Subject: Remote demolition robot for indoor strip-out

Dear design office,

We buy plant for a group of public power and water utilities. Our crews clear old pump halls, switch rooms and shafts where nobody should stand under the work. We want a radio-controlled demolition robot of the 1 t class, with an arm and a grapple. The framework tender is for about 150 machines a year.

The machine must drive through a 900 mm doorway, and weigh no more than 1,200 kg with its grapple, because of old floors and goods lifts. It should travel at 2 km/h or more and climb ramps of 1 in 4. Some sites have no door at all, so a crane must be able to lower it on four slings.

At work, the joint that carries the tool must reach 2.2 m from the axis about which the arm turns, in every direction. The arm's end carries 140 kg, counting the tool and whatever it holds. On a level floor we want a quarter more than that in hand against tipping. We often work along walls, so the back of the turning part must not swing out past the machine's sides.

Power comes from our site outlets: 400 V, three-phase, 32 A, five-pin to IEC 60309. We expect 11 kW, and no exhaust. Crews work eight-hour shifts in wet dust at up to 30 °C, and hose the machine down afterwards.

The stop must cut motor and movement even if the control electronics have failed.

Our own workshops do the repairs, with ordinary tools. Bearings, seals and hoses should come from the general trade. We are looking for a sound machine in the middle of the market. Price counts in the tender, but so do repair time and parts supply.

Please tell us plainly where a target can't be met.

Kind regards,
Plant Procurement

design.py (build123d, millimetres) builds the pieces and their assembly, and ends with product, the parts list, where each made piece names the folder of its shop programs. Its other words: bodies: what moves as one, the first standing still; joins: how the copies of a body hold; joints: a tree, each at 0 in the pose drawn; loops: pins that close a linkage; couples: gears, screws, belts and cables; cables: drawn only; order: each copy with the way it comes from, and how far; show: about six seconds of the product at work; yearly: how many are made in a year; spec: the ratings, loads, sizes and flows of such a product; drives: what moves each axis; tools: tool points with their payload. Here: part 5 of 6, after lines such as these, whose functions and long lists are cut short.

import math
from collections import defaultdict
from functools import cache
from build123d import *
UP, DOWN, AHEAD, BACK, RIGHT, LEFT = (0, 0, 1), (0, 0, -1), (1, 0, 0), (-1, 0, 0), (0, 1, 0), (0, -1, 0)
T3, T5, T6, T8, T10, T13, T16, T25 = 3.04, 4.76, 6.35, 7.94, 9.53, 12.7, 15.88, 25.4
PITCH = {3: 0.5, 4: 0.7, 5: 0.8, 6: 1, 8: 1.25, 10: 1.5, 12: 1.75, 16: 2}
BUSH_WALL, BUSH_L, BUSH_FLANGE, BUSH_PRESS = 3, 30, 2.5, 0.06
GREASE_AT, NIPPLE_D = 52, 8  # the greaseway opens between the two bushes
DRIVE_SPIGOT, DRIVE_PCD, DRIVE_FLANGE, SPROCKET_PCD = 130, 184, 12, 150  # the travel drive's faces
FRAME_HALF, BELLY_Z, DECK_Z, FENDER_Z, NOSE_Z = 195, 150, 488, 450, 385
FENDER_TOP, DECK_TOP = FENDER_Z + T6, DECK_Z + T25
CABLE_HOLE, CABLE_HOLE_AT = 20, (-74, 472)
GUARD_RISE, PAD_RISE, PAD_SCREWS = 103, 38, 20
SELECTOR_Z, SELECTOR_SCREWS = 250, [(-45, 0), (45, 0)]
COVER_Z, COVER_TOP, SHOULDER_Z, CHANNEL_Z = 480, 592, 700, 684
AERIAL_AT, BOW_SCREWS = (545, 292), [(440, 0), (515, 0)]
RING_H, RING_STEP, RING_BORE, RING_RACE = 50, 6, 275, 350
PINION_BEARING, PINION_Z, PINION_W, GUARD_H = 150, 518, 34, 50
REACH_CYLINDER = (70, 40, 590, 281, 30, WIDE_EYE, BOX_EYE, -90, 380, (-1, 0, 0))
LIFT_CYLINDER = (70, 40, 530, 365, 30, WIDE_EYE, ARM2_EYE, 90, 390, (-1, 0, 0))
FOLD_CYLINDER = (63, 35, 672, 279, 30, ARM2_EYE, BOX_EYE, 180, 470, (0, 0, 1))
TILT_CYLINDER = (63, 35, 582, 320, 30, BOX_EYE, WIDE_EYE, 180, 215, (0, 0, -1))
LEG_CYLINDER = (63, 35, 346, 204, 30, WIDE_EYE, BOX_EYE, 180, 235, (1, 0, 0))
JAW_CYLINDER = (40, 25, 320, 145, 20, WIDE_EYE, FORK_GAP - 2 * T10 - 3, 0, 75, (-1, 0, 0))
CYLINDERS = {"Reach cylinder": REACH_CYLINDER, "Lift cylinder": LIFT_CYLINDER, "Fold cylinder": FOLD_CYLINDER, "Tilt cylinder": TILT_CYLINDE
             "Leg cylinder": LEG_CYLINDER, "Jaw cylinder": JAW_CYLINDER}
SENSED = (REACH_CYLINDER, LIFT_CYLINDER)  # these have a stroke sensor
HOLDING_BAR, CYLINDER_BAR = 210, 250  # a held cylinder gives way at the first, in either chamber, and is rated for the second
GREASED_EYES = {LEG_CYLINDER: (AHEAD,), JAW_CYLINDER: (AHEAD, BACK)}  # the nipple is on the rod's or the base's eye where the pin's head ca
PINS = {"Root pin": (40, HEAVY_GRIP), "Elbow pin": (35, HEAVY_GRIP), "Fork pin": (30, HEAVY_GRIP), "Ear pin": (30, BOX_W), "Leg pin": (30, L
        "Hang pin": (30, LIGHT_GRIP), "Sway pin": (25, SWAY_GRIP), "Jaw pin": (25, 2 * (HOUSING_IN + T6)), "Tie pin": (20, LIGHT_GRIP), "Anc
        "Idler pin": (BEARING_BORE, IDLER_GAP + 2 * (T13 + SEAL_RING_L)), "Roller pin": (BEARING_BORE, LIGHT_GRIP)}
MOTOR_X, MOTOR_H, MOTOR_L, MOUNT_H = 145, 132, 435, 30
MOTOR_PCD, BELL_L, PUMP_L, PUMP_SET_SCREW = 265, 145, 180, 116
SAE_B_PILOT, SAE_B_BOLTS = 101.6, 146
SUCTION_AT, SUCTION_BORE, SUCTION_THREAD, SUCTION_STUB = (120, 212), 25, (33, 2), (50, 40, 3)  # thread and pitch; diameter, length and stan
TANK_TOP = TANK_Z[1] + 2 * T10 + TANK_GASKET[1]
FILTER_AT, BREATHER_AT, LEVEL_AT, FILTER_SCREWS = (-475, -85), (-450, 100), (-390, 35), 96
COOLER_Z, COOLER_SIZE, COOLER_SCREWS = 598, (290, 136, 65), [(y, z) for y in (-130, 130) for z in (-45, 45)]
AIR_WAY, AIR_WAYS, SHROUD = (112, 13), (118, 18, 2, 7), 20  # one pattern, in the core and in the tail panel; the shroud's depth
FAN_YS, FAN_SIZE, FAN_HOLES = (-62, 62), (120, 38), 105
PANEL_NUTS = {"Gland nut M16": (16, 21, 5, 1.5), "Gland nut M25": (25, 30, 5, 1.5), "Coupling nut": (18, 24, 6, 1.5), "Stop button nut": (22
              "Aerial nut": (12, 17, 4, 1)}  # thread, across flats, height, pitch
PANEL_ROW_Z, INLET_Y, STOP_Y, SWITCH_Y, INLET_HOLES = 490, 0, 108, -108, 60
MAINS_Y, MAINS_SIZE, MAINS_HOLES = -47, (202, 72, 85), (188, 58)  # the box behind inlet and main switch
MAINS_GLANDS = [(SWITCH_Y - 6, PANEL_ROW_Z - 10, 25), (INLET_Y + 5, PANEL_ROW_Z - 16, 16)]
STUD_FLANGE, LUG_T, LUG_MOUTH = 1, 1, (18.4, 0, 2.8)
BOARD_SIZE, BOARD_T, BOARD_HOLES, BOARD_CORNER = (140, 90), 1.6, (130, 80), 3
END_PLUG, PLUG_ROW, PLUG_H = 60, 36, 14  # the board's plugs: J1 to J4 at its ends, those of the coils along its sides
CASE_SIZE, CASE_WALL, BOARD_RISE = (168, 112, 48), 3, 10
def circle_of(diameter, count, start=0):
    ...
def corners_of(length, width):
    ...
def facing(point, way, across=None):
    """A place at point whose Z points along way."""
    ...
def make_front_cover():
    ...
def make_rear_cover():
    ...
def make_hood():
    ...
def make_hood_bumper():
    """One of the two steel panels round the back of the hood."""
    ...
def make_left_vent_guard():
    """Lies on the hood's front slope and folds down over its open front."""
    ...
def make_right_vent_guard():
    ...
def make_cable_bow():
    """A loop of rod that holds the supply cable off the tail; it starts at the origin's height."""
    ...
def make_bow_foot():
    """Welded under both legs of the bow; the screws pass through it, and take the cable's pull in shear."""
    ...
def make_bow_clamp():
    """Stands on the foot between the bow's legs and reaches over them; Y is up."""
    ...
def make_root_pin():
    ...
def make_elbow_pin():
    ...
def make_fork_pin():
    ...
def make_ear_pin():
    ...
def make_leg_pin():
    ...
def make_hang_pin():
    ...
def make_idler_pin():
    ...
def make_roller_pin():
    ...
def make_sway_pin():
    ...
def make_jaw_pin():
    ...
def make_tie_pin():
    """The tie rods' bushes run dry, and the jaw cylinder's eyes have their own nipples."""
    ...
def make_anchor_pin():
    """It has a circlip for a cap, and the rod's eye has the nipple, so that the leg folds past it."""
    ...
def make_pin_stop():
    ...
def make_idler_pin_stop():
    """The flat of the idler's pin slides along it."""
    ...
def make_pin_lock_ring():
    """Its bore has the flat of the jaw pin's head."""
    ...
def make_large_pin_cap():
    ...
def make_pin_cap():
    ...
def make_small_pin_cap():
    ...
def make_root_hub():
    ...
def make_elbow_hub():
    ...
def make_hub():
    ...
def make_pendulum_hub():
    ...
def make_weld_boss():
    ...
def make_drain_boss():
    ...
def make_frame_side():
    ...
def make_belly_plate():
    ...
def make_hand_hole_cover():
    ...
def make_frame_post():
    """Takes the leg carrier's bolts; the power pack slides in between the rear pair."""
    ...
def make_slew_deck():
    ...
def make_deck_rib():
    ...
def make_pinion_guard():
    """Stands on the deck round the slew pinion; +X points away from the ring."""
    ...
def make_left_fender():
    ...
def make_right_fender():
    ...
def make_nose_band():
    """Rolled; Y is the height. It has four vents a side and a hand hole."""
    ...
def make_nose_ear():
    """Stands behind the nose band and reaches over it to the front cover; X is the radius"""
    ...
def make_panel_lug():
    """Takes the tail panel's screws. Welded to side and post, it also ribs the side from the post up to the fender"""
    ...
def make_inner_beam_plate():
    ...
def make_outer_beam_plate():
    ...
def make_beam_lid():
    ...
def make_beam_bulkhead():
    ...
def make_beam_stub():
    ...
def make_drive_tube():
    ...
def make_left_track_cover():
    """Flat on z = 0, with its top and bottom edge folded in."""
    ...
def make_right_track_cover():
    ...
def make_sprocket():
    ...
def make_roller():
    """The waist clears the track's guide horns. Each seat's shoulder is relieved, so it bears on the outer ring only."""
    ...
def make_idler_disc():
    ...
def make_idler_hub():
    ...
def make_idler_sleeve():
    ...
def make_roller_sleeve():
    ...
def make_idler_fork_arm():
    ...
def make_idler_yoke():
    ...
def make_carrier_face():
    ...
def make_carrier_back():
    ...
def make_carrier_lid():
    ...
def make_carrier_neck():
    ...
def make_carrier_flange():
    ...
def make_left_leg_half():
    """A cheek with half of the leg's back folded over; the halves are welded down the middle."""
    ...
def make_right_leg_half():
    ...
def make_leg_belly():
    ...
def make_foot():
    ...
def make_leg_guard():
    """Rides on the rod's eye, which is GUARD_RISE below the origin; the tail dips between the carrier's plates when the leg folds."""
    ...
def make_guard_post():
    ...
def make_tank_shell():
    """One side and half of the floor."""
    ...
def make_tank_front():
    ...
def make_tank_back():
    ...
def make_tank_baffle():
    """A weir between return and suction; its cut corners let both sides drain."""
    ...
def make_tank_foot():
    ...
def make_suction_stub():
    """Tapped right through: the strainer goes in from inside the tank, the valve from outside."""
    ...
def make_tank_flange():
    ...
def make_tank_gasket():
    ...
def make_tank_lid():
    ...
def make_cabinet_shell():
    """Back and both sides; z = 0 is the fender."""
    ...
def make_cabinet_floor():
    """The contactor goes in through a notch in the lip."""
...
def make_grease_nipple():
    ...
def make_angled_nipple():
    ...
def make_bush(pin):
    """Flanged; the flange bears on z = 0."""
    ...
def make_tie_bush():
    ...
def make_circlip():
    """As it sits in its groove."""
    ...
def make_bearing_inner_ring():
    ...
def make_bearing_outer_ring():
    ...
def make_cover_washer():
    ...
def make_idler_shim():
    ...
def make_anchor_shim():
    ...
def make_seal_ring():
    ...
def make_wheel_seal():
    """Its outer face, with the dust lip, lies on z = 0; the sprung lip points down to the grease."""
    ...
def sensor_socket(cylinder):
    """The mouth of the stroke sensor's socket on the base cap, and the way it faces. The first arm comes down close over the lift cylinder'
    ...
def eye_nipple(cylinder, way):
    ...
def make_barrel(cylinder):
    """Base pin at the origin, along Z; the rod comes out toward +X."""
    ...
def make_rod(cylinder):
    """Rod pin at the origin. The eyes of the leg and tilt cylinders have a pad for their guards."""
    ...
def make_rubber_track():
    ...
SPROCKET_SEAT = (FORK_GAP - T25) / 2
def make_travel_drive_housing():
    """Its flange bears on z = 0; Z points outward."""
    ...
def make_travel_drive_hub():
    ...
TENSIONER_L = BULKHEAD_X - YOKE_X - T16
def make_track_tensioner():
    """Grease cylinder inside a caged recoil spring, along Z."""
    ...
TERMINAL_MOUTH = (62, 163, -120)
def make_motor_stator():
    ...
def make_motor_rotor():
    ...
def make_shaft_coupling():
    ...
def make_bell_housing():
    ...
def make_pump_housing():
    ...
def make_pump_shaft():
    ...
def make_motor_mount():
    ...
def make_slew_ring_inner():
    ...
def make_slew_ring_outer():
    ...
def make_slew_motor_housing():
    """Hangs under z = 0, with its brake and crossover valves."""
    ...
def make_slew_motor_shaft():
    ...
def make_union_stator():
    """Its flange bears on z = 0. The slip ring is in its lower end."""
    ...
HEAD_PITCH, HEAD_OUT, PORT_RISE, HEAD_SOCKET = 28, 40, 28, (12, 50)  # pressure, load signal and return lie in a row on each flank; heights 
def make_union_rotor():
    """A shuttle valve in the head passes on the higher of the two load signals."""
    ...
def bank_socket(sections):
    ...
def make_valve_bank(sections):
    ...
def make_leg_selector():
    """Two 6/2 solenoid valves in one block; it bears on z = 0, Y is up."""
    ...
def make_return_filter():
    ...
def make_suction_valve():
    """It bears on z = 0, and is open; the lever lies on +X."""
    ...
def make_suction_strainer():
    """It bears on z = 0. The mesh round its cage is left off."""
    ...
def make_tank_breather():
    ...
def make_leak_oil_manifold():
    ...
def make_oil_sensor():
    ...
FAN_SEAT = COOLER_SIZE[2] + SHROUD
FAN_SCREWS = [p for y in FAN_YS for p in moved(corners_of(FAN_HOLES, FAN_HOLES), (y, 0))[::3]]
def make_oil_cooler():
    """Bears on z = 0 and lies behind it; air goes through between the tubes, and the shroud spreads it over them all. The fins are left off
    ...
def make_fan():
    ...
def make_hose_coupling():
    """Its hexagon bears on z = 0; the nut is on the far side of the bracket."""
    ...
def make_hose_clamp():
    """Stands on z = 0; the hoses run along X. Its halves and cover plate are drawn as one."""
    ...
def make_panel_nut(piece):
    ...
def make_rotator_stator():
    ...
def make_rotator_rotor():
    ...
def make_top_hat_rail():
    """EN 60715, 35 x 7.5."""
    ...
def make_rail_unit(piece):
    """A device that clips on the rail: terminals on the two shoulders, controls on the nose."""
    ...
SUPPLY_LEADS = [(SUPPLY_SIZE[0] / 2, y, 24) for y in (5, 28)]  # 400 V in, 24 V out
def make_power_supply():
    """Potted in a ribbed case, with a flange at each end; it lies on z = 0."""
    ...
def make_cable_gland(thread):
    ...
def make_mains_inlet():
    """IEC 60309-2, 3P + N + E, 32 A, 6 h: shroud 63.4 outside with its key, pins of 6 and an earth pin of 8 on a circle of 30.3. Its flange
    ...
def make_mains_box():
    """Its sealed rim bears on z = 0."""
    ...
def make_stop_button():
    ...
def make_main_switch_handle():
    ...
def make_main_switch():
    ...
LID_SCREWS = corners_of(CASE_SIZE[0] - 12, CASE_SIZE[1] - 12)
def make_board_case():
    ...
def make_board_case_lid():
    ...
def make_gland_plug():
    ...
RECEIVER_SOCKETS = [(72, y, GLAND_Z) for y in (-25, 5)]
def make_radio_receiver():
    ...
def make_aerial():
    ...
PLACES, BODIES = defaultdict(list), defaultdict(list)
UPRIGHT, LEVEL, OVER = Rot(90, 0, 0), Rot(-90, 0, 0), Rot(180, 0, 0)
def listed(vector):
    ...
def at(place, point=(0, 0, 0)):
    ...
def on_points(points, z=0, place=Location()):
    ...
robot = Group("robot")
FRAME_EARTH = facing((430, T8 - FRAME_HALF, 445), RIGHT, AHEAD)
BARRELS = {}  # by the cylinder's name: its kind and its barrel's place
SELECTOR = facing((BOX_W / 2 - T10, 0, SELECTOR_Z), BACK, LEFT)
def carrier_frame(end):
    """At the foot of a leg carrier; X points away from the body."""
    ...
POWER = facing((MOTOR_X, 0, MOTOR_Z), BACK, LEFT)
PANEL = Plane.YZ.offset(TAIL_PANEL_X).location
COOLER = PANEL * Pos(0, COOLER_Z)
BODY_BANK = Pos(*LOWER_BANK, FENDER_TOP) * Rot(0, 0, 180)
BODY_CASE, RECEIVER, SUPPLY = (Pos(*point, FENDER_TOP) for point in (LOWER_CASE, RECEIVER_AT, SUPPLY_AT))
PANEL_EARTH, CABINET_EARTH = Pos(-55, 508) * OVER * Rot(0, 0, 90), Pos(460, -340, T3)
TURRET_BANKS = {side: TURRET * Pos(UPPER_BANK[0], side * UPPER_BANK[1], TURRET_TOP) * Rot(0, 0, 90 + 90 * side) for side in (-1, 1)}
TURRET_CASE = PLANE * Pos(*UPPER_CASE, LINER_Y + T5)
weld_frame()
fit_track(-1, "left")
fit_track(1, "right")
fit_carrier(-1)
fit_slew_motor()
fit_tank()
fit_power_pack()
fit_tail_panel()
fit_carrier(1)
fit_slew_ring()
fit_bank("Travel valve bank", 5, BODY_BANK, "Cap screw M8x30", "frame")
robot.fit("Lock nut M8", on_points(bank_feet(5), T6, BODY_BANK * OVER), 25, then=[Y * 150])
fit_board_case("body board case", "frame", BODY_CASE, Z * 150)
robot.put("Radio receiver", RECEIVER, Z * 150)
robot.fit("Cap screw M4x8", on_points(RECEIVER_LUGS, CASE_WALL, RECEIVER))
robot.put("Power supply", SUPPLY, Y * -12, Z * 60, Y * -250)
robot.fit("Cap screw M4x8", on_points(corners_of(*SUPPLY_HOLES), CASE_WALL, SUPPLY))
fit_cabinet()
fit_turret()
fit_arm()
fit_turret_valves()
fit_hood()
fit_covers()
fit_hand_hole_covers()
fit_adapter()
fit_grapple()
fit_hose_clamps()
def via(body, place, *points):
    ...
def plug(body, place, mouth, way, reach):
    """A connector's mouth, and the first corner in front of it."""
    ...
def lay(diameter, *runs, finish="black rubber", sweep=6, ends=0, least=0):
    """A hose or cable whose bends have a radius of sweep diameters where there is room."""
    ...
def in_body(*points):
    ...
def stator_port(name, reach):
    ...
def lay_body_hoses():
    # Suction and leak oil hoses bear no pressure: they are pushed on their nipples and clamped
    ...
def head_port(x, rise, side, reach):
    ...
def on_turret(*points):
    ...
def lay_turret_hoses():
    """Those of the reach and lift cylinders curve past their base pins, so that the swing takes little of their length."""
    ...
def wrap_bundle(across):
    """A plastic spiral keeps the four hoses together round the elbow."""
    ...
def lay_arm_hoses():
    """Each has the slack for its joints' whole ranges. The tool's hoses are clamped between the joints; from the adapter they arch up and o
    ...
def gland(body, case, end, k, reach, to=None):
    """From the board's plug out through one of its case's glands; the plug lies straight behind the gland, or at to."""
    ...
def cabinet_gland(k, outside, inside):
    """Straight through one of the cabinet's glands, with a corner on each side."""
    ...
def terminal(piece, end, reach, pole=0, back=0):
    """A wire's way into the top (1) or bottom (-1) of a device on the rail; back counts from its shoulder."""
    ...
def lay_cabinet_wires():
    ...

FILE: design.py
def lay_wires():
    grey, yellow, green = "grey rubber", "yellow rubber", "green rubber"
    for phase in range(3):
        z = PANEL_ROW_Z + 7 + 6 * phase
        lay(4, via("frame", PANEL, (INLET_Y - 10, z, T5 - 45), (INLET_Y - 10, z, -71), (SWITCH_Y + 12, z, -71), (SWITCH_Y + 12, z, T5 - 60)), sweep=3.8)
    (*mains_at, _), (*earth_at, _) = MAINS_GLANDS
    lay(12, plug("frame", PANEL, (*mains_at, T5 - 60), DOWN, 217), cabinet_gland(0, 74, 25), terminal("Fuse holder", -1, 23, 1, 10)[::-1], finish=yellow, sweep=3.6)
    lay(12, plug("frame", POWER, TERMINAL_MOUTH, AHEAD, 60), cabinet_gland(1, 115, 108.5), terminal("Contactor", -1, 0)[:1], sweep=3.6)
    lay(7, plug("frame", SUPPLY, SUPPLY_LEADS[0], AHEAD, 15), in_body((-21, -240, 489), (204, -247, 489)), cabinet_gland(5, 74, 36), in_body((416, -307, 650)),
        terminal("Fuse holder", 1, 29, -1, -4)[::-1], sweep=4)
    lay(8, plug("frame", SUPPLY, SUPPLY_LEADS[1], AHEAD, 18), in_body((11, -229, 483), (198, -224, 496)), cabinet_gland(6, 88, 29), in_body((453, -229, 510), (500, -246, 509)),
        terminal("Coil breaker", -1, 23)[::-1], finish=grey, sweep=4)
    lug = lambda stud, reach: plug("frame", stud * Pos(0, 0, STUD_FLANGE), LUG_MOUTH, AHEAD, reach)
    lay(4, lug(PANEL * PANEL_EARTH, 16), via("frame", PANEL, (-50, earth_at[1], -58)), plug("frame", PANEL, (INLET_Y - 5, earth_at[1], T5 - 45), DOWN, 18)[::-1], finish=green, sweep=3.7)
    lay(4, lug(FRAME_EARTH, 17), in_body((470, -101, 446)), plug("frame", PANEL, (*earth_at, T5 - 45), DOWN, 84)[::-1], finish=green)
    lay(4, lug(Pos(0, 0, FENDER_TOP) * CABINET_EARTH, 21), in_body((488, -306, 470), (447, -271, 478)), terminal("Fuse holder", -1, 25, 0, -4)[::-1], finish=green)

    lay(6, plug("frame", PANEL, (STOP_Y, PANEL_ROW_Z, T5 - 47), DOWN, 19), in_body((465, 71, 529), (372, 49, 504)), cabinet_gland(3, 57, 131),
        terminal("Safety relay", -1, 37, back=20)[::-1], finish=grey, sweep=3.7)
    lay(8, plug("frame", RECEIVER, RECEIVER_SOCKETS[1], AHEAD, 50), cabinet_gland(4, 165, 28), in_body((470, -330, 532), (554, -329, 503)), terminal("Safety relay", -1, 22)[::-1], finish=grey, sweep=4)
    lay(9, terminal("Safety relay", -1, 32, back=50), cabinet_gland(2, 138, 143)[::-1], in_body((236, -197, 539), (207, 174, 538)), gland("frame", BODY_CASE, 1, 0, 35)[::-1],
        finish=grey, sweep=4)
    lay(4, plug("frame", RECEIVER, RECEIVER_SOCKETS[0], AHEAD, 22), in_body((150, -345, 560), (245, -230, 562), (350, -40, 562), (406, 110, 645), (473, 225, 662), (*AERIAL_AT, 640), (*AERIAL_AT, SHOULDER_Z - 16)))

    lay(9, gland("frame", BODY_CASE, 1, 2, 35, (20, PLUG_ROW)), plug("frame", BODY_BANK, bank_socket(5), AHEAD, 35)[::-1], finish=grey)
    fan = lambda y, z, reach: plug("frame", COOLER, (y, z, -FAN_SEAT - FAN_SIZE[1]), DOWN, reach)
    lay(6, gland("frame", BODY_CASE, 1, 1, 60, (18, -PLUG_ROW)), in_body((222, 260, 564), (269, 121, 562), (362, 90, 560)), fan(FAN_YS[1] + 20, -57, 5)[::-1], finish=grey)
    lay(4, fan(FAN_YS[1] - 30, -58, 22), fan(FAN_YS[0] + 30, -58, 22)[::-1], finish=grey)
    lay(8, gland("frame", BODY_CASE, -1, 0, 35), in_body((CABLE_HOLE_AT[0], 216, CABLE_HOLE_AT[1]), (CABLE_HOLE_AT[0], 170, CABLE_HOLE_AT[1]), (-110, 90, 470), (-97, -67, 457)), stator_port("socket", 32)[::-1], finish=grey, sweep=4)
    lay(4, gland("frame", BODY_CASE, -1, 2, 30), in_body((-100, 340, 515), (-300, 300, 530), (-360, 60, 560), (*LEVEL_AT, 560), (*LEVEL_AT, TANK_TOP + 24)), finish=grey)
    coil = lambda end: plug("frame", carrier_frame(end) * SELECTOR, (0, 28, 45), RIGHT, 62)[::-1]
    lay(4, gland("frame", BODY_CASE, -1, 1, 30, (-25, PLUG_ROW)), in_body((-330, 270, 490), (-400, 178, 478), (-520, 178, 465), (-555, 168, 375), (-570, 0, 340)), coil(-1), finish=grey)
    lay(4, via("frame", BODY_BANK * Rot(0, 0, 180), (bank_socket(5)[0], 45, 65), (186, 45, 65)), in_body((575, 285, 571), (507, 214, 569), (511, 170, 524), (573, 128, 473), (588, 60, 440), (590, 0, 340)),
        coil(1), finish=grey)

    lay(8, head_port(*HEAD_SOCKET, -1, 35), on_turret((-26, -100, 674)), gland("turret", TURRET_CASE, 1, 1, 15, (END_PLUG, -14))[::-1], finish=grey, sweep=3.7)
    sensor = lambda name, reach: plug(f"{name} barrel", BARRELS[name][1], *sensor_socket(BARRELS[name][0]), reach)[::-1]
    lay(5, gland("turret", TURRET_CASE, -1, 1, 50, to=(-END_PLUG, -15)), on_turret((-324, -40, 680), (-250, -10, 640)), sensor("reach", 50), finish=grey, sweep=4)
    lay(5, gland("turret", TURRET_CASE, -1, 2, 48, to=(-END_PLUG, 7)), on_turret((-322, -65, 735), (-60, -65, 718), (205, -62, 703), (258, -62, 760)), sensor("lift", 52), finish=grey, sweep=4)
    socket = lambda side, reach: plug("turret", TURRET_BANKS[side], bank_socket(3), AHEAD, reach)[::-1]
    lay(8, gland("turret", TURRET_CASE, 1, 2, 19, to=(20, PLUG_ROW)), on_turret((-31, -225, 734), (155, -265, 715)), socket(-1, 45), finish=grey, sweep=3.7)
    lay(8, gland("turret", TURRET_CASE, -1, 0, 32, to=(-20, -PLUG_ROW)), on_turret((-335, -40, 630), (-335, 60, 625), (-275, 175, 640)), socket(1, 55), finish=grey, sweep=3.7)


lay_body_hoses()
lay_turret_hoses()
lay_arm_hoses()
lay_cabinet_wires()
lay_wires()
wrap_bundle(1)
wrap_bundle(-1)


# ---------------------------------------------------------------- bill of materials
YELLOW, GREY, LIGHT_GREY, BLACK = "#f6b800 paint", "#73787d paint", "#aeaba4 paint", "black paint"
OLIVE, TOOL_GREY, ZINC = "#585c52 paint", "#858276 paint", "zinc steel"
STEEL = "structural steel S355"
MADE = {  # by material and finish
    (STEEL, YELLOW): "Left leg half, Right leg half, Leg belly, Foot, Leg guard, Hood bumper, Cable bow, First arm cheek, First arm front, First arm back, Hose guide, "
                     "Root hub, Elbow hub, Hub, Second arm side, Second arm top, Second arm floor, Rear fork plate, Front fork plate, Coupling bracket, Third arm cheek, "
                     "Third arm front, Third arm back, Third arm cap, Rocker, Link web, Mount cheek, Mount plate, Pin stop, Bow foot, Bow clamp",
    (STEEL, GREY): "Frame side, Belly plate, Frame post, Slew deck, Left fender, Right fender, Nose band, Nose ear, Panel lug, Inner beam plate, Outer beam plate, Beam lid, "
                   "Beam bulkhead, Beam stub, Weld boss, Left track cover, Right track cover, Idler fork arm, Idler yoke, Carrier face, Carrier back, Carrier lid, "
                   "Carrier neck, Carrier flange, Tank shell, Tank front, Tank back, Tank lid, Suction stub, Cabinet shell, Cabinet floor, Cabinet roof, Cabinet door, "
                   "Tail panel, Bow shelf, Deck rib, Pinion guard, Drain boss, Drive tube, Hand hole cover, Tank foot, Tank baffle, Tank flange, Carrier pin stop, "
                   "Roller pin stop, Idler pin stop",
    (STEEL, LIGHT_GREY): "Left vent guard, Right vent guard, Left hose guard, Right hose guard, Pendulum plate, Pendulum hub, Pendulum pin stop",
    (STEEL, OLIVE): "Adapter plate, Adapter cheek, Adapter web, Jaw hub, Jaw cheek, Jaw back, Tool pin stop",
    (STEEL, BLACK): "Idler disc, Idler hub, Turret plate, Seat ring, Turret cheek, Hood ear, Union driver, Left slot liner, Right slot liner, Rod guard, Turret pin stop",
    (STEEL, TOOL_GREY): "Grapple top, Grapple side, Grip bar, Tie rod, Pin lock ring",
    (STEEL, ZINC): "Large pin cap, Pin cap, Small pin cap, Idler sleeve, Roller sleeve, Guard post, Tie spacer",
    ("steel C45", BLACK): "Sprocket, Roller",
    ("alloy steel 42CrMo4", ZINC): ", ".join(PINS),
    ("case-hardening steel 16MnCr5", "steel"): "Slew pinion",
    ("ASA", "#f6b800 plastic"): "Front cover, Rear cover, Hood",
    ("rubber NBR", "black rubber"): "Tank gasket",
    ("FR4", "green plastic"): "Valve driver board",
}
PIECES = {name: {"folder": name.lower().replace(" ", "_"), "material": material, "finish": finish} for (material, finish), names in MADE.items() for name in names.split(", ")}
PIECES["Pendulum hub"]["folder"] = "hub"
for name in ("Carrier", "Roller", "Turret", "Tool", "Pendulum"):  # each is painted with its weldment
    PIECES[f"{name} pin stop"]["folder"] = "pin_stop"
STANDARDS = {"Cap screw": "ISO4762", "Button screw": "ISO7380", "Bolt": "ISO4017", "Lock nut": "ISO7040", "Set screw": "ISO4026"}
PIECES |= {name: {"bought": name.replace(kind, standard)} for name in PLACES for kind, standard in STANDARDS.items() if name.startswith(kind + " M")}
PIECES |= {"Dowel": {"bought": "ISO2338 12x28"}, "Bearing inner ring": {"bought": "BEARING 6205"}, "Bearing outer ring": {"bought": "BEARING 6205"}}


def threads(d, length, *places, pitch=None, male=False):
    """Threads that run down -Z from each place."""
    places = [place if isinstance(place, Location) else Pos(*place) for place in places]
    return [{"male": male, "d": d, "pitch": pitch or PITCH[d], "from": listed(at(p)), "to": listed(at(p, (0, 0, -length)))} for p in places]


def buy(piece, name, material, finish, grams, *tapped):
    PIECES[piece] = {"bought": name, "material": material, "finish": finish, "grams": grams} | ({"threads": sum(tapped, [])} if tapped else {})


for kind, grams in zip(CYLINDERS, ((8600, 6300), (8400, 5600), (7600, 5600), (7200, 5400), (4800, 3600), (2500, 1700))):
    bore, rod, _, stroke, pin, *_ = CYLINDERS[kind]
    name = (f"hydraulic cylinder {bore}/{rod} x {stroke}, {CYLINDER_BAR} bar, bushed eyes for {pin} mm pins, "
            f"with double counterbalance valve that relieves each chamber at {HOLDING_BAR} bar{', and CAN stroke sensor' * (CYLINDERS[kind] in SENSED)}")
    pad = threads(8, 18, *[facing((0, PAD_RISE, z), RIGHT) for z in (-PAD_SCREWS, PAD_SCREWS)]) if kind in ("Leg cylinder", "Tilt cylinder") else []
    nipples = {way: threads(NIPPLE_D, 12, eye_nipple(CYLINDERS[kind], way), pitch=1) for way in GREASED_EYES.get(CYLINDERS[kind], ())}
    buy(f"{kind} barrel", name, "steel", BLACK, grams[0], *filter(None, [nipples.get(BACK)]))
    buy(f"{kind} rod", name, "steel", "chrome", grams[1], *filter(None, [pad, nipples.get(AHEAD)]))
for pin, grams in ((25, 78), (30, 92), (35, 106), (40, 120)):
    buy(f"Bush {pin}", f"flanged plain bush {pin} x {pin + 2 * BUSH_WALL} x {BUSH_L}, bronze CuSn8", "phosphor bronze", "bronze", grams)
buy("Circlip", "retaining ring DIN 471, 30 x 1.5", "spring steel", "blackened steel", 3.3)
PIECES["Circlip"]["flexible"] = True
buy("Tie bush", "wrapped plain bush 20 x 23 x 10, steel-backed PTFE, ISO 3547", "steel", "bronze", 7.5)
buy("Grease nipple", "short cone grease nipple M8x1", "zinc steel", ZINC, 4.4, threads(8, 5.5, (0, 0, 0), pitch=1, male=True))
buy("Cover washer", "large washer ISO 7093, 6.4 x 18 x 1.6", "zinc steel", ZINC, 2.8)
buy("Angled nipple", "grease nipple M8x1, DIN 71412 C, 90 degrees", "zinc steel", ZINC, 9.1, threads(8, 5.5, (0, 0, 0), pitch=1, male=True))
buy("Idler shim", "shim ring 25 x 35 x 0.5, DIN 988", "steel", "steel", 1.8)
buy("Anchor shim", "shim ring 30 x 42 x 2, DIN 988", "steel", "steel", 10.6)
buy("Seal ring", "inner ring LR 25 x 30 x 12.5, hardened and ground", "steel", "steel", 20)
buy("Wheel seal", "rotary shaft seal 30 x 52 x 7, DIN 3760 AS with dust lip, NBR", "rubber", "black rubber", 20)
buy("Rubber track", "rubber track 180 x 72 x 33, steel cord", "rubber", "black rubber", 26000)
TRAVEL_DRIVE = "hydraulic travel drive: piston motor, planetary gearbox 25:1, parking brake, 800 N m at 165 bar"
buy("Travel drive housing", TRAVEL_DRIVE, "cast iron", BLACK, 11500)
buy("Travel drive hub", TRAVEL_DRIVE, "cast iron", BLACK, 6500, threads(10, SPROCKET_SEAT - 27, *on_points(circle_of(SPROCKET_PCD, 8), SPROCKET_SEAT)))
buy("Track tensioner", "grease track tensioner with caged recoil spring, 9 kN", "steel", BLACK, 5500, threads(16, 30, (0, 0, TENSIONER_L), OVER))
MOTOR = "induction motor IEC 132M B35, increased-output type with long core, 4 poles, 11 kW continuous (S1), 400 V, 22 A, 1460 rpm, class F, IP55"
buy("Motor stator", MOTOR, "cast iron", "#35506e paint", 58000)
buy("Motor rotor", MOTOR, "steel", "steel", 24000)
buy("Shaft coupling", "jaw coupling size 38, bores 38 and 22.22, keyed", "steel", "steel", 2600, threads(8, 14, facing((0, 33, 52), RIGHT)), threads(8, 22, facing((0, 33, PUMP_SET_SCREW), RIGHT)))
buy("Bell housing", "bell housing with foot, IEC 300 flange to SAE B", "aluminium A356", "aluminium", 4200, threads(12, 20, *on_points(circle_of(SAE_B_BOLTS, 2), BELL_L)),
    threads(12, 14, *on_points(circle_of(MOTOR_PCD, 4, 45), 14)))
PUMP = "load-sensing piston pump 28 cm3 with power limiter set to 11 kW input, SAE B, 40 l/min, 180 bar"
buy("Pump housing", PUMP, "cast iron", BLACK, 13000)
buy("Pump shaft", PUMP, "steel", "steel", 3500)
buy("Motor mount", "rubber buffer 50 x 30, M10 stud and tapped hole", "rubber", "black rubber", 150, threads(10, 28, (0, 0, MOUNT_H + 28), male=True), threads(10, 12, OVER))
SLEW_RING = "four-point ball slewing bearing, race 350, 108 induction-hardened outer teeth of module 4, sealed"
buy("Slew ring inner", SLEW_RING, "steel", "steel", 12400)
buy("Slew ring outer", SLEW_RING, "steel", "steel", 16000, threads(12, 26, *on_points(TURRET_BOLTS, RING_H)))
SLEW_UNIT = "orbital hydraulic motor 160 cm3, SAE A, splined shaft 1 1/4 in with 14 teeth, with brake and crossover valves, 340 N m"
buy("Slew motor housing", SLEW_UNIT, "cast iron", BLACK, 8200)
buy("Slew motor shaft", SLEW_UNIT, "steel", "steel", 1300, threads(10, 22, (0, 0, PINION_Z - DECK_Z + PINION_W - 1)))
UNION_UNIT = "hydraulic rotary union, 3 ways of DN12, DN19 and DN4, 250 bar, with shuttle valve and slip ring 6 x 10 A"
buy("Union stator", UNION_UNIT, "steel", "steel", 4900)
buy("Union rotor", UNION_UNIT, "steel", "steel", 4300)
buy("Travel valve bank", "proportional valve bank, 5 sections with spools open to tank at rest, 24 V 1 A coils, 40 l/min, with relief valve", "cast iron", BLACK, 19500)
buy("Arm valve bank", "proportional valve bank, 3 sections with spools open to tank at rest, 24 V 1 A coils, 40 l/min", "cast iron", BLACK, 14000)
buy("Leg selector", "twin solenoid selector valve 6/2, open to both legs at rest, 24 V 1 A", "steel", ZINC, 3200, threads(6, 16, *[place * OVER for place in on_points(SELECTOR_SCREWS)]))
buy("Return filter", "tank-top return filter with bypass valve, 80 l/min, 10 um", "aluminium A380", "aluminium", 1300)
buy("Suction valve", "ball valve DN25, M33x2 stud with O-ring and hose nipple", "brass", "brass", 620, threads(SUCTION_THREAD[0], 16, (0, 0, 0), pitch=SUCTION_THREAD[1], male=True))
buy("Suction strainer", "suction strainer 125 um, 60 l/min, M33x2 stud", "zinc steel", ZINC, 380, threads(SUCTION_THREAD[0], 16, (0, 0, 0), pitch=SUCTION_THREAD[1], male=True))
buy("Tank breather", "filler breather M16x1.5", "PA6", "black plastic", 60, threads(16, 10, (0, 0, 0), pitch=1.5, male=True))
buy("Leak oil manifold", "banjo manifold M16x1.5 for three hoses", "zinc steel", ZINC, 260, threads(16, 10, (0, 0, 0), pitch=1.5, male=True))
buy("Drain plug", "screw plug M16x1.5 with captive NBR seal", "zinc steel", ZINC, 27, threads(16, 12, (0, 0, 0), pitch=1.5, male=True))
buy("Oil sensor", "oil level and temperature sensor M16x1.5, 24 V", "brass", "brass", 140, threads(16, 10, (0, 0, 0), pitch=1.5, male=True))
buy("Oil cooler", "oil cooler 290 x 136 x 65 with fan shroud and 2 bar bypass valve, 70 W/K at 0.1 m3/s", "aluminium", BLACK, 3900, threads(6, 14, *on_points(COOLER_SCREWS)),
    threads(4, SHROUD / 2, *[place * OVER for place in on_points(FAN_SCREWS, -FAN_SEAT)]))
buy("Fan", "fan 120 x 38, 24 V 36 W, IP68", "PBT-GF30", "black plastic", 400)
buy("Hose coupling", "bulkhead hose coupling M18x1.5, 250 bar", "zinc steel", ZINC, 210, threads(18, T6 + 10, (0, 0, 0), pitch=1.5, male=True))
ROTATOR_UNIT = "hydraulic vane motor (grapple rotator), endless, 300 N m, 1 t, with two oil ways and four adjustable connectors of 45 degrees"
buy("Rotator stator", ROTATOR_UNIT, "cast iron", BLACK, 7500)
buy("Rotator rotor", ROTATOR_UNIT, "steel", "steel", 5000)
buy("Top-hat rail", "top-hat rail 35 x 7.5, EN 60715", "zinc steel", ZINC, 66)
buy("Contactor", "contactor 11 kW 400 V with electronic overload relay and mirror contact, 24 V coil", "PA6", "light grey plastic", 700)
buy("Phase relay", "phase sequence relay 400 V, for top-hat rail", "PA6", "light grey plastic", 80)
buy("Coil contactor", "contactor 25 A at 24 V DC with mirror contact, 24 V coil, for top-hat rail", "PA6", "light grey plastic", 130)
for piece, amps in (("Coil breaker", 12), ("Logic breaker", 6)):
    buy(piece, f"circuit breaker {amps} A, 24 V DC, 1 pole, for top-hat rail", "PA6", "light grey plastic", 65)
buy("Fuse holder", "fuse holder, 3 poles, with fuses 32 A gG", "PA6", "light grey plastic", 260)
buy("Power supply", "potted power supply 400 V to 24 V, 20 A, IP67, with input fuses and leads", "aluminium", "aluminium", 2800)
buy("Safety relay", "safety relay, two channels, 24 V 2 W, 3 contacts of 8 A, for top-hat rail", "PA6", "yellow plastic", 190)
buy("Mains box", "back box 202 x 72 x 85 with gasket, IP66", "PC", "light grey plastic", 260, threads(5, 12, *on_points(corners_of(*MAINS_HOLES))))
for thread, grams in ((16, 9), (25, 22)):
    buy(f"Cable gland M{thread}", f"cable gland M{thread}x1.5, IP68", "PA6", "black plastic", grams, threads(thread, 11, (0, 0, 0), pitch=1.5, male=True))
for piece, (thread, flats, height, pitch) in PANEL_NUTS.items():
    buy(piece, f"panel nut M{thread}x{pitch}", "zinc steel", ZINC, round(height * (flats**2 * 0.866 - thread**2 * 0.785) * 0.00785), threads(thread, height, (0, 0, height), pitch=pitch))
buy("Rivet nut", "blind rivet nut M5, flat head, closed end, sheet 3-5.5", "zinc steel", ZINC, 2.6, threads(5, 8, (0, 0, -6.5)))
buy("Door gasket", "self-adhesive EPDM foam strip 8 x 1.5", "foam", "black rubber", 2)
buy("Earth stud", "weld stud M6 x 12, ISO 13918 PT", "mild steel S235", "copper", 2.8, threads(6, 11, (0, 0, 12), male=True))
buy("Earth lug", "crimp ring terminal M6, bare, 4-6 mm2", "copper, tinned", "tin", 1.9)
buy("Grommet", "rubber grommet for a 20 mm hole, 20 x 12, 8 mm panel", "rubber", "black rubber", 5)
buy("Mains inlet", "appliance inlet IEC 60309, 3P+N+E, 32 A, 400 V", "PA6", "red plastic", 240)
buy("Stop button", "emergency stop button 22 mm, 2 NC, 24 V 6 A", "PA6", "red plastic", 60, threads(22, 14, (0, 0, 0), pitch=1, male=True))
buy("Main switch handle", "main switch handle 22 mm, lockable", "PA6", "red plastic", 40, threads(22, 14, (0, 0, 0), pitch=1, male=True))
buy("Main switch", "load-break switch, 3 poles, 40 A 400 V, for 22 mm handle", "PA6", "black plastic", 190, threads(22, 10, (0, 0, -T5), pitch=1))
buy("Board case", "die-cast enclosure 168 x 112 x 48 with glands, IP66", "aluminium A380", "aluminium", 420,
    threads(3, 8, *on_points(corners_of(*BOARD_HOLES), BOARD_RISE)), threads(4, 12, *on_points(LID_SCREWS, CASE_SIZE[2])))
buy("Board case lid", "enclosure lid 168 x 112 with gasket", "aluminium A380", "aluminium", 150)
buy("Gland plug", "blanking plug for a cable gland M16", "rubber", "black rubber", 2)
buy("Radio receiver", "radio control receiver 2.4 GHz, CAN, with two stop contacts and a start contact, 24 V 5 W", "PC", "black plastic", 450)
buy("Aerial", "puck aerial 2.4 GHz, M12x1 stud", "ASA", "light grey plastic", 60, threads(12, 16, (0, 0, 0), pitch=1, male=True))
buy("Hose clamp", "twin hose clamp 12, DIN 3015-3: two halves and cover plate", "PP", "black plastic", 40)

SHOWN = ("slew", "first arm", "second arm", "third arm", "tool tilt", "rotator", "jaws")
WORK = (
    (0, -17, 26, 9, 0, 0, 0, 1.4),
    (0, -17, 26, 9, 0, 0, 40, 0.8),
    (0, 0, 30, 14, 12, 0, 40, 1.2),
    (80, 0, 30, 14, 12, 75, 40, 1.8),
    (80, 0, 30, 14, 12, 75, 0, 0.8),
)

if __name__ == "__main__":
    assembly = Compound(children=[
        *[place * make_belly_plate() for place in PLACES["Belly plate"]],  # Belly plate
        *[place * make_frame_side() for place in PLACES["Frame side"]],  # Frame side
        *[place * make_frame_post() for place in PLACES["Frame post"]],  # Frame post
        *[place * make_panel_lug() for place in PLACES["Panel lug"]],  # Panel lug
        *[place * make_beam_stub() for place in PLACES["Beam stub"]],  # Beam stub
        *[place * make_drive_tube() for place in PLACES["Drive tube"]],  # Drive tube
        *[place * make_inner_beam_plate() for place in PLACES["Inner beam plate"]],  # Inner beam plate
        *[place * make_beam_lid() for place in PLACES["Beam lid"]],  # Beam lid
        *[place * make_beam_bulkhead() for place in PLACES["Beam bulkhead"]],  # Beam bulkhead
        *[place * make_outer_beam_plate() for place in PLACES["Outer beam plate"]],  # Outer beam plate
        *[place * make_weld_boss() for place in PLACES["Weld boss"]],  # Weld boss
        *[place * make_left_fender() for place in PLACES["Left fender"]],  # Left fender
        *[place * make_right_fender() for place in PLACES["Right fender"]],  # Right fender
        *[place * make_deck_rib() for place in PLACES["Deck rib"]],  # Deck rib
        *[place * make_slew_deck() for place in PLACES["Slew deck"]],  # Slew deck

        *[place * make_pinion_guard() for place in PLACES["Pinion guard"]],  # Pinion guard
        *[place * make_nose_band() for place in PLACES["Nose band"]],  # Nose band
        *[place * make_nose_ear() for place in PLACES["Nose ear"]],  # Nose ear
        *[place * make_idler_yoke() for place in PLACES["Idler yoke"]],  # Idler yoke
        *[place * make_idler_fork_arm() for place in PLACES["Idler fork arm"]],  # Idler fork arm
        *[place * make_idler_hub() for place in PLACES["Idler hub"]],  # Idler hub
        *[place * make_idler_disc() for place in PLACES["Idler disc"]],  # Idler disc
        *[place * make_idler_sleeve() for place in PLACES["Idler sleeve"]],  # Idler sleeve
        *[place * make_idler_pin() for place in PLACES["Idler pin"]],  # Idler pin
        *[place * make_roller_pin() for place in PLACES["Roller pin"]],  # Roller pin
        *[place * make_idler_pin_stop() for place in PLACES["Idler pin stop"]],  # Idler pin stop
        *[place * make_pin_stop() for place in PLACES["Roller pin stop"]],  # Roller pin stop
        *[place * make_pin_cap() for place in PLACES["Pin cap"]],  # Pin cap
        *[place * make_roller() for place in PLACES["Roller"]],  # Roller
        *[place * make_roller_sleeve() for place in PLACES["Roller sleeve"]],  # Roller sleeve
        *[place * make_sprocket() for place in PLACES["Sprocket"]],  # Sprocket
        *[place * make_left_track_cover() for place in PLACES["Left track cover"]],  # Left track cover
        *[place * make_right_track_cover() for place in PLACES["Right track cover"]],  # Right track cover
        *[place * make_carrier_flange() for place in PLACES["Carrier flange"]],  # Carrier flange
        *[place * make_carrier_neck() for place in PLACES["Carrier neck"]],  # Carrier neck
        *[place * make_carrier_back() for place in PLACES["Carrier back"]],  # Carrier back
        *[place * make_carrier_lid() for place in PLACES["Carrier lid"]],  # Carrier lid
        *[place * make_carrier_face() for place in PLACES["Carrier face"]],  # Carrier face
        *[place * make_hub() for place in PLACES["Hub"]],  # Hub
        *[place * make_left_leg_half() for place in PLACES["Left leg half"]],  # Left leg half
        *[place * make_leg_belly() for place in PLACES["Leg belly"]],  # Leg belly
        *[place * make_right_leg_half() for place in PLACES["Right leg half"]],  # Right leg half
        *[place * make_foot() for place in PLACES["Foot"]],  # Foot
        *[place * make_leg_pin() for place in PLACES["Leg pin"]],  # Leg pin
        *[place * make_anchor_pin() for place in PLACES["Anchor pin"]],  # Anchor pin
        *[place * make_pin_stop() for place in PLACES["Pin stop"]],  # Pin stop
        *[place * make_pin_stop() for place in PLACES["Carrier pin stop"]],  # Carrier pin stop
        *[place * make_pin_stop() for place in PLACES["Turret pin stop"]],  # Turret pin stop
        *[place * make_pin_stop() for place in PLACES["Tool pin stop"]],  # Tool pin stop
        *[place * make_pin_stop() for place in PLACES["Pendulum pin stop"]],  # Pendulum pin stop
        *[place * make_guard_post() for place in PLACES["Guard post"]],  # Guard post
        *[place * make_leg_guard() for place in PLACES["Leg guard"]],  # Leg guard
        *[place * make_slew_pinion() for place in PLACES["Slew pinion"]],  # Slew pinion
        *[place * make_tank_shell() for place in PLACES["Tank shell"]],  # Tank shell
        *[place * make_tank_front() for place in PLACES["Tank front"]],  # Tank front
        *[place * make_tank_back() for place in PLACES["Tank back"]],  # Tank back
        *[place * make_tank_baffle() for place in PLACES["Tank baffle"]],  # Tank baffle
        *[place * make_tank_foot() for place in PLACES["Tank foot"]],  # Tank foot
        *[place * make_tank_flange() for place in PLACES["Tank flange"]],  # Tank flange
        *[place * make_tank_gasket() for place in PLACES["Tank gasket"]],  # Tank gasket
        *[place * make_suction_stub() for place in PLACES["Suction stub"]],  # Suction stub
        *[place * make_drain_boss() for place in PLACES["Drain boss"]],  # Drain boss
        *[place * make_tank_lid() for place in PLACES["Tank lid"]],  # Tank lid
        *[place * make_tail_panel() for place in PLACES["Tail panel"]],  # Tail panel
        *[place * make_bow_shelf() for place in PLACES["Bow shelf"]],  # Bow shelf
        *[place * make_valve_driver_board() for place in PLACES["Valve driver board"]],  # Valve driver board
        *[place * make_cabinet_shell() for place in PLACES["Cabinet shell"]],  # Cabinet shell
        *[place * make_cabinet_floor() for place in PLACES["Cabinet floor"]],  # Cabinet floor
        *[place * make_cabinet_roof() for place in PLACES["Cabinet roof"]],  # Cabinet roof
        *[place * make_cabinet_door() for place in PLACES["Cabinet door"]],  # Cabinet door
        *[place * make_turret_plate() for place in PLACES["Turret plate"]],  # Turret plate
        *[place * make_seat_ring() for place in PLACES["Seat ring"]],  # Seat ring
        *[place * make_turret_cheek() for place in PLACES["Turret cheek"]],  # Turret cheek
        *[place * make_hood_ear() for place in PLACES["Hood ear"]],  # Hood ear
        *[place * make_union_driver() for place in PLACES["Union driver"]],  # Union driver
        *[place * make_first_arm_cheek() for place in PLACES["First arm cheek"]],  # First arm cheek
        *[place * make_first_arm_front() for place in PLACES["First arm front"]],  # First arm front
        *[place * make_first_arm_back() for place in PLACES["First arm back"]],  # First arm back
        *[place * make_root_hub() for place in PLACES["Root hub"]],  # Root hub
        *[place * make_elbow_hub() for place in PLACES["Elbow hub"]],  # Elbow hub
        *[place * make_hose_guide() for place in PLACES["Hose guide"]],  # Hose guide
        *[place * make_root_pin() for place in PLACES["Root pin"]],  # Root pin
        *[place * make_large_pin_cap() for place in PLACES["Large pin cap"]],  # Large pin cap
        *[place * make_second_arm_top() for place in PLACES["Second arm top"]],  # Second arm top
        *[place * make_second_arm_side() for place in PLACES["Second arm side"]],  # Second arm side
        *[place * make_second_arm_floor() for place in PLACES["Second arm floor"]],  # Second arm floor
        *[place * make_rear_fork_plate() for place in PLACES["Rear fork plate"]],  # Rear fork plate
        *[place * make_front_fork_plate() for place in PLACES["Front fork plate"]],  # Front fork plate
        *[place * make_coupling_bracket() for place in PLACES["Coupling bracket"]],  # Coupling bracket
        *[place * make_right_hose_guard() for place in PLACES["Right hose guard"]],  # Right hose guard
        *[place * make_left_hose_guard() for place in PLACES["Left hose guard"]],  # Left hose guard
        *[place * make_elbow_pin() for place in PLACES["Elbow pin"]],  # Elbow pin
        *[place * make_third_arm_cheek() for place in PLACES["Third arm cheek"]],  # Third arm cheek
        *[place * make_third_arm_front() for place in PLACES["Third arm front"]],  # Third arm front
        *[place * make_third_arm_back() for place in PLACES["Third arm back"]],  # Third arm back
        *[place * make_third_arm_cap() for place in PLACES["Third arm cap"]],  # Third arm cap
        *[place * make_link_web() for place in PLACES["Link web"]],  # Link web
        *[place * make_mount_plate() for place in PLACES["Mount plate"]],  # Mount plate
        *[place * make_mount_cheek() for place in PLACES["Mount cheek"]],  # Mount cheek
        *[place * make_fork_pin() for place in PLACES["Fork pin"]],  # Fork pin
        *[place * make_rocker() for place in PLACES["Rocker"]],  # Rocker
        *[place * make_ear_pin() for place in PLACES["Ear pin"]],  # Ear pin
        *[place * make_rod_guard() for place in PLACES["Rod guard"]],  # Rod guard
        *[place * make_left_slot_liner() for place in PLACES["Left slot liner"]],  # Left slot liner
        *[place * make_right_slot_liner() for place in PLACES["Right slot liner"]],  # Right slot liner
        *[place * make_rear_cover() for place in PLACES["Rear cover"]],  # Rear cover
        *[place * make_cable_bow() for place in PLACES["Cable bow"]],  # Cable bow
        *[place * make_front_cover() for place in PLACES["Front cover"]],  # Front cover
        *[place * make_hand_hole_cover() for place in PLACES["Hand hole cover"]],  # Hand hole cover
        *[place * make_hood() for place in PLACES["Hood"]],  # Hood
        *[place * make_hood_bumper() for place in PLACES["Hood bumper"]],  # Hood bumper
        *[place * make_left_vent_guard() for place in PLACES["Left vent guard"]],  # Left vent guard
        *[place * make_right_vent_guard() for place in PLACES["Right vent guard"]],  # Right vent guard
        *[place * make_adapter_plate() for place in PLACES["Adapter plate"]],  # Adapter plate
        *[place * make_adapter_cheek() for place in PLACES["Adapter cheek"]],  # Adapter cheek
        *[place * make_adapter_web() for place in PLACES["Adapter web"]],  # Adapter web
        *[place * make_grapple_top() for place in PLACES["Grapple top"]],  # Grapple top
        *[place * make_grapple_side() for place in PLACES["Grapple side"]],  # Grapple side
        *[place * make_jaw_back() for place in PLACES["Jaw back"]],  # Jaw back
        *[place * make_jaw_cheek() for place in PLACES["Jaw cheek"]],  # Jaw cheek
        *[place * make_jaw_hub() for place in PLACES["Jaw hub"]],  # Jaw hub
        *[place * make_tie_rod() for place in PLACES["Tie rod"]],  # Tie rod
        *[place * make_tie_spacer() for place in PLACES["Tie spacer"]],  # Tie spacer
        *[place * make_tie_pin() for place in PLACES["Tie pin"]],  # Tie pin
        *[place * make_small_pin_cap() for place in PLACES["Small pin cap"]],  # Small pin cap
        *[place * make_jaw_pin() for place in PLACES["Jaw pin"]],  # Jaw pin
        *[place * make_pin_lock_ring() for place in PLACES["Pin lock ring"]],  # Pin lock ring
        *[place * make_grip_bar() for place in PLACES["Grip bar"]],  # Grip bar
        *[place * make_pendulum_hub() for place in PLACES["Pendulum hub"]],  # Pendulum hub
        *[place * make_pendulum_plate() for place in PLACES["Pendulum plate"]],  # Pendulum plate
        *[place * make_sway_pin() for place in PLACES["Sway pin"]],  # Sway pin
        *[place * make_hang_pin() for place in PLACES["Hang pin"]],  # Hang pin
        *[place * make_earth_stud() for place in PLACES["Earth stud"]],  # Earth stud
        *[place * make_earth_lug() for place in PLACES["Earth lug"]],  # Earth lug
        *[place * make_grommet() for place in PLACES["Grommet"]],  # Grommet
        *[place * make_rubber_track() for place in PLACES["Rubber track"]],  # Rubber track
        *[place * make_track_tensioner() for place in PLACES["Track tensioner"]],  # Track tensioner
        *[place * make_bearing_outer_ring() for place in PLACES["Bearing outer ring"]],  # Bearing outer ring
        *[place * make_bearing_inner_ring() for place in PLACES["Bearing inner ring"]],  # Bearing inner ring
        *[place * make_idler_shim() for place in PLACES["Idler shim"]],  # Idler shim
        *[place * make_anchor_shim() for place in PLACES["Anchor shim"]],  # Anchor shim
        *[place * make_seal_ring() for place in PLACES["Seal ring"]],  # Seal ring
        *[place * make_wheel_seal() for place in PLACES["Wheel seal"]],  # Wheel seal
        *[place * make_angled_nipple() for place in PLACES["Angled nipple"]],  # Angled nipple
        *[place * make_grease_nipple() for place in PLACES["Grease nipple"]],  # Grease nipple
        *[place * make_circlip() for place in PLACES["Circlip"]],  # Circlip
        *[place * make_tie_bush() for place in PLACES["Tie bush"]],  # Tie bush
        *[place * make_bush(30) for place in PLACES["Bush 30"]],  # Bush 30
        *[place * make_travel_drive_housing() for place in PLACES["Travel drive housing"]],  # Travel drive housing
        *[place * make_travel_drive_hub() for place in PLACES["Travel drive hub"]],  # Travel drive hub
        *[place * make_leg_selector() for place in PLACES["Leg selector"]],  # Leg selector
        *[place * make_barrel(LEG_CYLINDER) for place in PLACES["Leg cylinder barrel"]],  # Leg cylinder barrel
        *[place * make_rod(LEG_CYLINDER) for place in PLACES["Leg cylinder rod"]],  # Leg cylinder rod
        *[place * make_slew_motor_housing() for place in PLACES["Slew motor housing"]],  # Slew motor housing
        *[place * make_slew_motor_shaft() for place in PLACES["Slew motor shaft"]],  # Slew motor shaft
        *[place * make_drain_plug() for place in PLACES["Drain plug"]],  # Drain plug
        *[place * make_suction_valve() for place in PLACES["Suction valve"]],  # Suction valve
        *[place * make_suction_strainer() for place in PLACES["Suction strainer"]],  # Suction strainer
        *[place * make_leak_oil_manifold() for place in PLACES["Leak oil manifold"]],  # Leak oil manifold
        *[place * make_return_filter() for place in PLACES["Return filter"]],  # Return filter
        *[place * make_tank_breather() for place in PLACES["Tank breather"]],  # Tank breather
        *[place * make_oil_sensor() for place in PLACES["Oil sensor"]],  # Oil sensor
        *[place * make_motor_stator() for place in PLACES["Motor stator"]],  # Motor stator
        *[place * make_motor_rotor() for place in PLACES["Motor rotor"]],  # Motor rotor
        *[place * make_shaft_coupling() for place in PLACES["Shaft coupling"]],  # Shaft coupling
        *[place * make_bell_housing() for place in PLACES["Bell housing"]],  # Bell housing
        *[place * make_pump_housing() for place in PLACES["Pump housing"]],  # Pump housing
        *[place * make_pump_shaft() for place in PLACES["Pump shaft"]],  # Pump shaft
        *[place * make_motor_mount() for place in PLACES["Motor mount"]],  # Motor mount
        *[place * make_oil_cooler() for place in PLACES["Oil cooler"]],  # Oil cooler
        *[place * make_fan() for place in PLACES["Fan"]],  # Fan
        *[place * make_mains_inlet() for place in PLACES["Mains inlet"]],  # Mains inlet
        *[place * make_mains_box() for place in PLACES["Mains box"]],  # Mains box
        *[place * make_stop_button() for place in PLACES["Stop button"]],  # Stop button
        *[place * make_panel_nut("Stop button nut") for place in PLACES["Stop button nut"]],  # Stop button nut
        *[place * make_main_switch_handle() for place in PLACES["Main switch handle"]],  # Main switch handle
        *[place * make_main_switch() for place in PLACES["Main switch"]],  # Main switch
        *[place * make_union_stator() for place in PLACES["Union stator"]],  # Union stator
        *[place * make_union_rotor() for place in PLACES["Union rotor"]],  # Union rotor
        *[place * make_slew_ring_inner() for place in PLACES["Slew ring inner"]],  # Slew ring inner
        *[place * make_slew_ring_outer() for place in PLACES["Slew ring outer"]],  # Slew ring outer
        *[place * make_valve_bank(5) for place in PLACES["Travel valve bank"]],  # Travel valve bank
        *[place * make_board_case() for place in PLACES["Board case"]],  # Board case
        *[place * make_board_case_lid() for place in PLACES["Board case lid"]],  # Board case lid
        *[place * make_gland_plug() for place in PLACES["Gland plug"]],  # Gland plug
        *[place * make_radio_receiver() for place in PLACES["Radio receiver"]],  # Radio receiver
        *[place * make_rivet_nut() for place in PLACES["Rivet nut"]],  # Rivet nut
        *[place * make_top_hat_rail() for place in PLACES["Top-hat rail"]],  # Top-hat rail
        *[place * make_rail_unit("Contactor") for place in PLACES["Contactor"]],  # Contactor
        *[place * make_rail_unit("Fuse holder") for place in PLACES["Fuse holder"]],  # Fuse holder
        *[place * make_power_supply() for place in PLACES["Power supply"]],  # Power supply
        *[place * make_rail_unit("Safety relay") for place in PLACES["Safety relay"]],  # Safety relay
        *[place * make_rail_unit("Phase relay") for place in PLACES["Phase relay"]],  # Phase relay
        *[place * make_rail_unit("Coil contactor") for place in PLACES["Coil contactor"]],  # Coil contactor
        *[place * make_rail_unit("Coil breaker") for place in PLACES["Coil breaker"]],  # Coil breaker
        *[place * make_rail_unit("Logic breaker") for place in PLACES["Logic breaker"]],  # Logic breaker
        *[place * make_door_gasket() for place in PLACES["Door gasket"]],  # Door gasket
        *[place * make_bush(40) for place in PLACES["Bush 40"]],  # Bush 40
        *[place * make_bush(35) for place in PLACES["Bush 35"]],  # Bush 35
        *[place * make_bush(25) for place in PLACES["Bush 25"]],  # Bush 25
        *[place * make_hose_coupling() for place in PLACES["Hose coupling"]],  # Hose coupling
        *[place * make_panel_nut("Coupling nut") for place in PLACES["Coupling nut"]],  # Coupling nut
        *[place * make_dowel() for place in PLACES["Dowel"]],  # Dowel
        *[place * make_barrel(REACH_CYLINDER) for place in PLACES["Reach cylinder barrel"]],  # Reach cylinder barrel
        *[place * make_rod(REACH_CYLINDER) for place in PLACES["Reach cylinder rod"]],  # Reach cylinder rod
        *[place * make_barrel(LIFT_CYLINDER) for place in PLACES["Lift cylinder barrel"]],  # Lift cylinder barrel
        *[place * make_rod(LIFT_CYLINDER) for place in PLACES["Lift cylinder rod"]],  # Lift cylinder rod
        *[place * make_barrel(FOLD_CYLINDER) for place in PLACES["Fold cylinder barrel"]],  # Fold cylinder barrel
        *[place * make_rod(FOLD_CYLINDER) for place in PLACES["Fold cylinder rod"]],  # Fold cylinder rod
        *[place * make_barrel(TILT_CYLINDER) for place in PLACES["Tilt cylinder barrel"]],  # Tilt cylinder barrel
        *[place * make_rod(TILT_CYLINDER) for place in PLACES["Tilt cylinder rod"]],  # Tilt cylinder rod
        *[place * make_valve_bank(3) for place in PLACES["Arm valve bank"]],  # Arm valve bank
        *[place * make_aerial() for place in PLACES["Aerial"]],  # Aerial
        *[place * make_panel_nut("Aerial nut") for place in PLACES["Aerial nut"]],  # Aerial nut
        *[place * make_bow_clamp() for place in PLACES["Bow clamp"]],  # Bow clamp
        *[place * make_bow_foot() for place in PLACES["Bow foot"]],  # Bow foot
        *[place * make_hose_clamp() for place in PLACES["Hose clamp"]],  # Hose clamp
        *[place * make_cover_washer() for place in PLACES["Cover washer"]],  # Cover washer
        *[place * make_rotator_stator() for place in PLACES["Rotator stator"]],  # Rotator stator
        *[place * make_rotator_rotor() for place in PLACES["Rotator rotor"]],  # Rotator rotor
        *[place * make_barrel(JAW_CYLINDER) for place in PLACES["Jaw cylinder barrel"]],  # Jaw cylinder barrel
        *[place * make_rod(JAW_CYLINDER) for place in PLACES["Jaw cylinder rod"]],  # Jaw cylinder rod
        *[place * make_lock_nut(6) for place in PLACES["Lock nut M6"]],  # Lock nut M6
        *[place * make_hex_bolt(16, 40) for place in PLACES["Bolt M16x40"]],  # Bolt M16x40
        *[place * make_hex_bolt(10, 20) for place in PLACES["Bolt M10x20"]],  # Bolt M10x20
        *[place * make_cap_screw(10, 25) for place in PLACES["Cap screw M10x25"]],  # Cap screw M10x25
        *[place * make_cap_screw(10, 40) for place in PLACES["Cap screw M10x40"]],  # Cap screw M10x40
        *[place * make_button_screw(8, 16) for place in PLACES["Button screw M8x16"]],  # Button screw M8x16
        *[place * make_button_screw(6, 20) for place in PLACES["Button screw M6x20"]],  # Button screw M6x20
        *[place * make_set_screw() for place in PLACES["Set screw M8x12"]],  # Set screw M8x12
        *[place * make_button_screw(8, 80) for place in PLACES["Button screw M8x80"]],  # Button screw M8x80
        *[place * make_cap_screw(12, 25) for place in PLACES["Cap screw M12x25"]],  # Cap screw M12x25
        *[place * make_cap_screw(12, 30) for place in PLACES["Cap screw M12x30"]],  # Cap screw M12x30
        *[place * make_cap_screw(8, 20) for place in PLACES["Cap screw M8x20"]],  # Cap screw M8x20
        *[place * make_hex_bolt(12, 30) for place in PLACES["Bolt M12x30"]],  # Bolt M12x30
        *[place * make_lock_nut(10) for place in PLACES["Lock nut M10"]],  # Lock nut M10
        *[place * make_button_screw(10, 16) for place in PLACES["Button screw M10x16"]],  # Button screw M10x16
        *[place * make_button_screw(6, 12) for place in PLACES["Button screw M6x12"]],  # Button screw M6x12
        *[place * make_cap_screw(4, 45) for place in PLACES["Cap screw M4x45"]],  # Cap screw M4x45
        *[place * make_lock_nut(5) for place in PLACES["Lock nut M5"]],  # Lock nut M5
        *[place * make_cap_screw(8, 25) for place in PLACES["Cap screw M8x25"]],  # Cap screw M8x25
        *[place * make_cap_screw(12, 45) for place in PLACES["Cap screw M12x45"]],  # Cap screw M12x45
        *[place * make_cap_screw(8, 30) for place in PLACES["Cap screw M8x30"]],  # Cap screw M8x30
        *[place * make_lock_nut(8) for place in PLACES["Lock nut M8"]],  # Lock nut M8
        *[place * make_cap_screw(3, 8) for place in PLACES["Cap screw M3x8"]],  # Cap screw M3x8
        *[place * make_cap_screw(4, 12) for place in PLACES["Cap screw M4x12"]],  # Cap screw M4x12
        *[place * make_cap_screw(4, 8) for place in PLACES["Cap screw M4x8"]],  # Cap screw M4x8
        *[place * make_cable_gland(25) for place in PLACES["Cable gland M25"]],  # Cable gland M25
        *[place * make_panel_nut("Gland nut M25") for place in PLACES["Gland nut M25"]],  # Gland nut M25
        *[place * make_cable_gland(16) for place in PLACES["Cable gland M16"]],  # Cable gland M16
        *[place * make_panel_nut("Gland nut M16") for place in PLACES["Gland nut M16"]],  # Gland nut M16
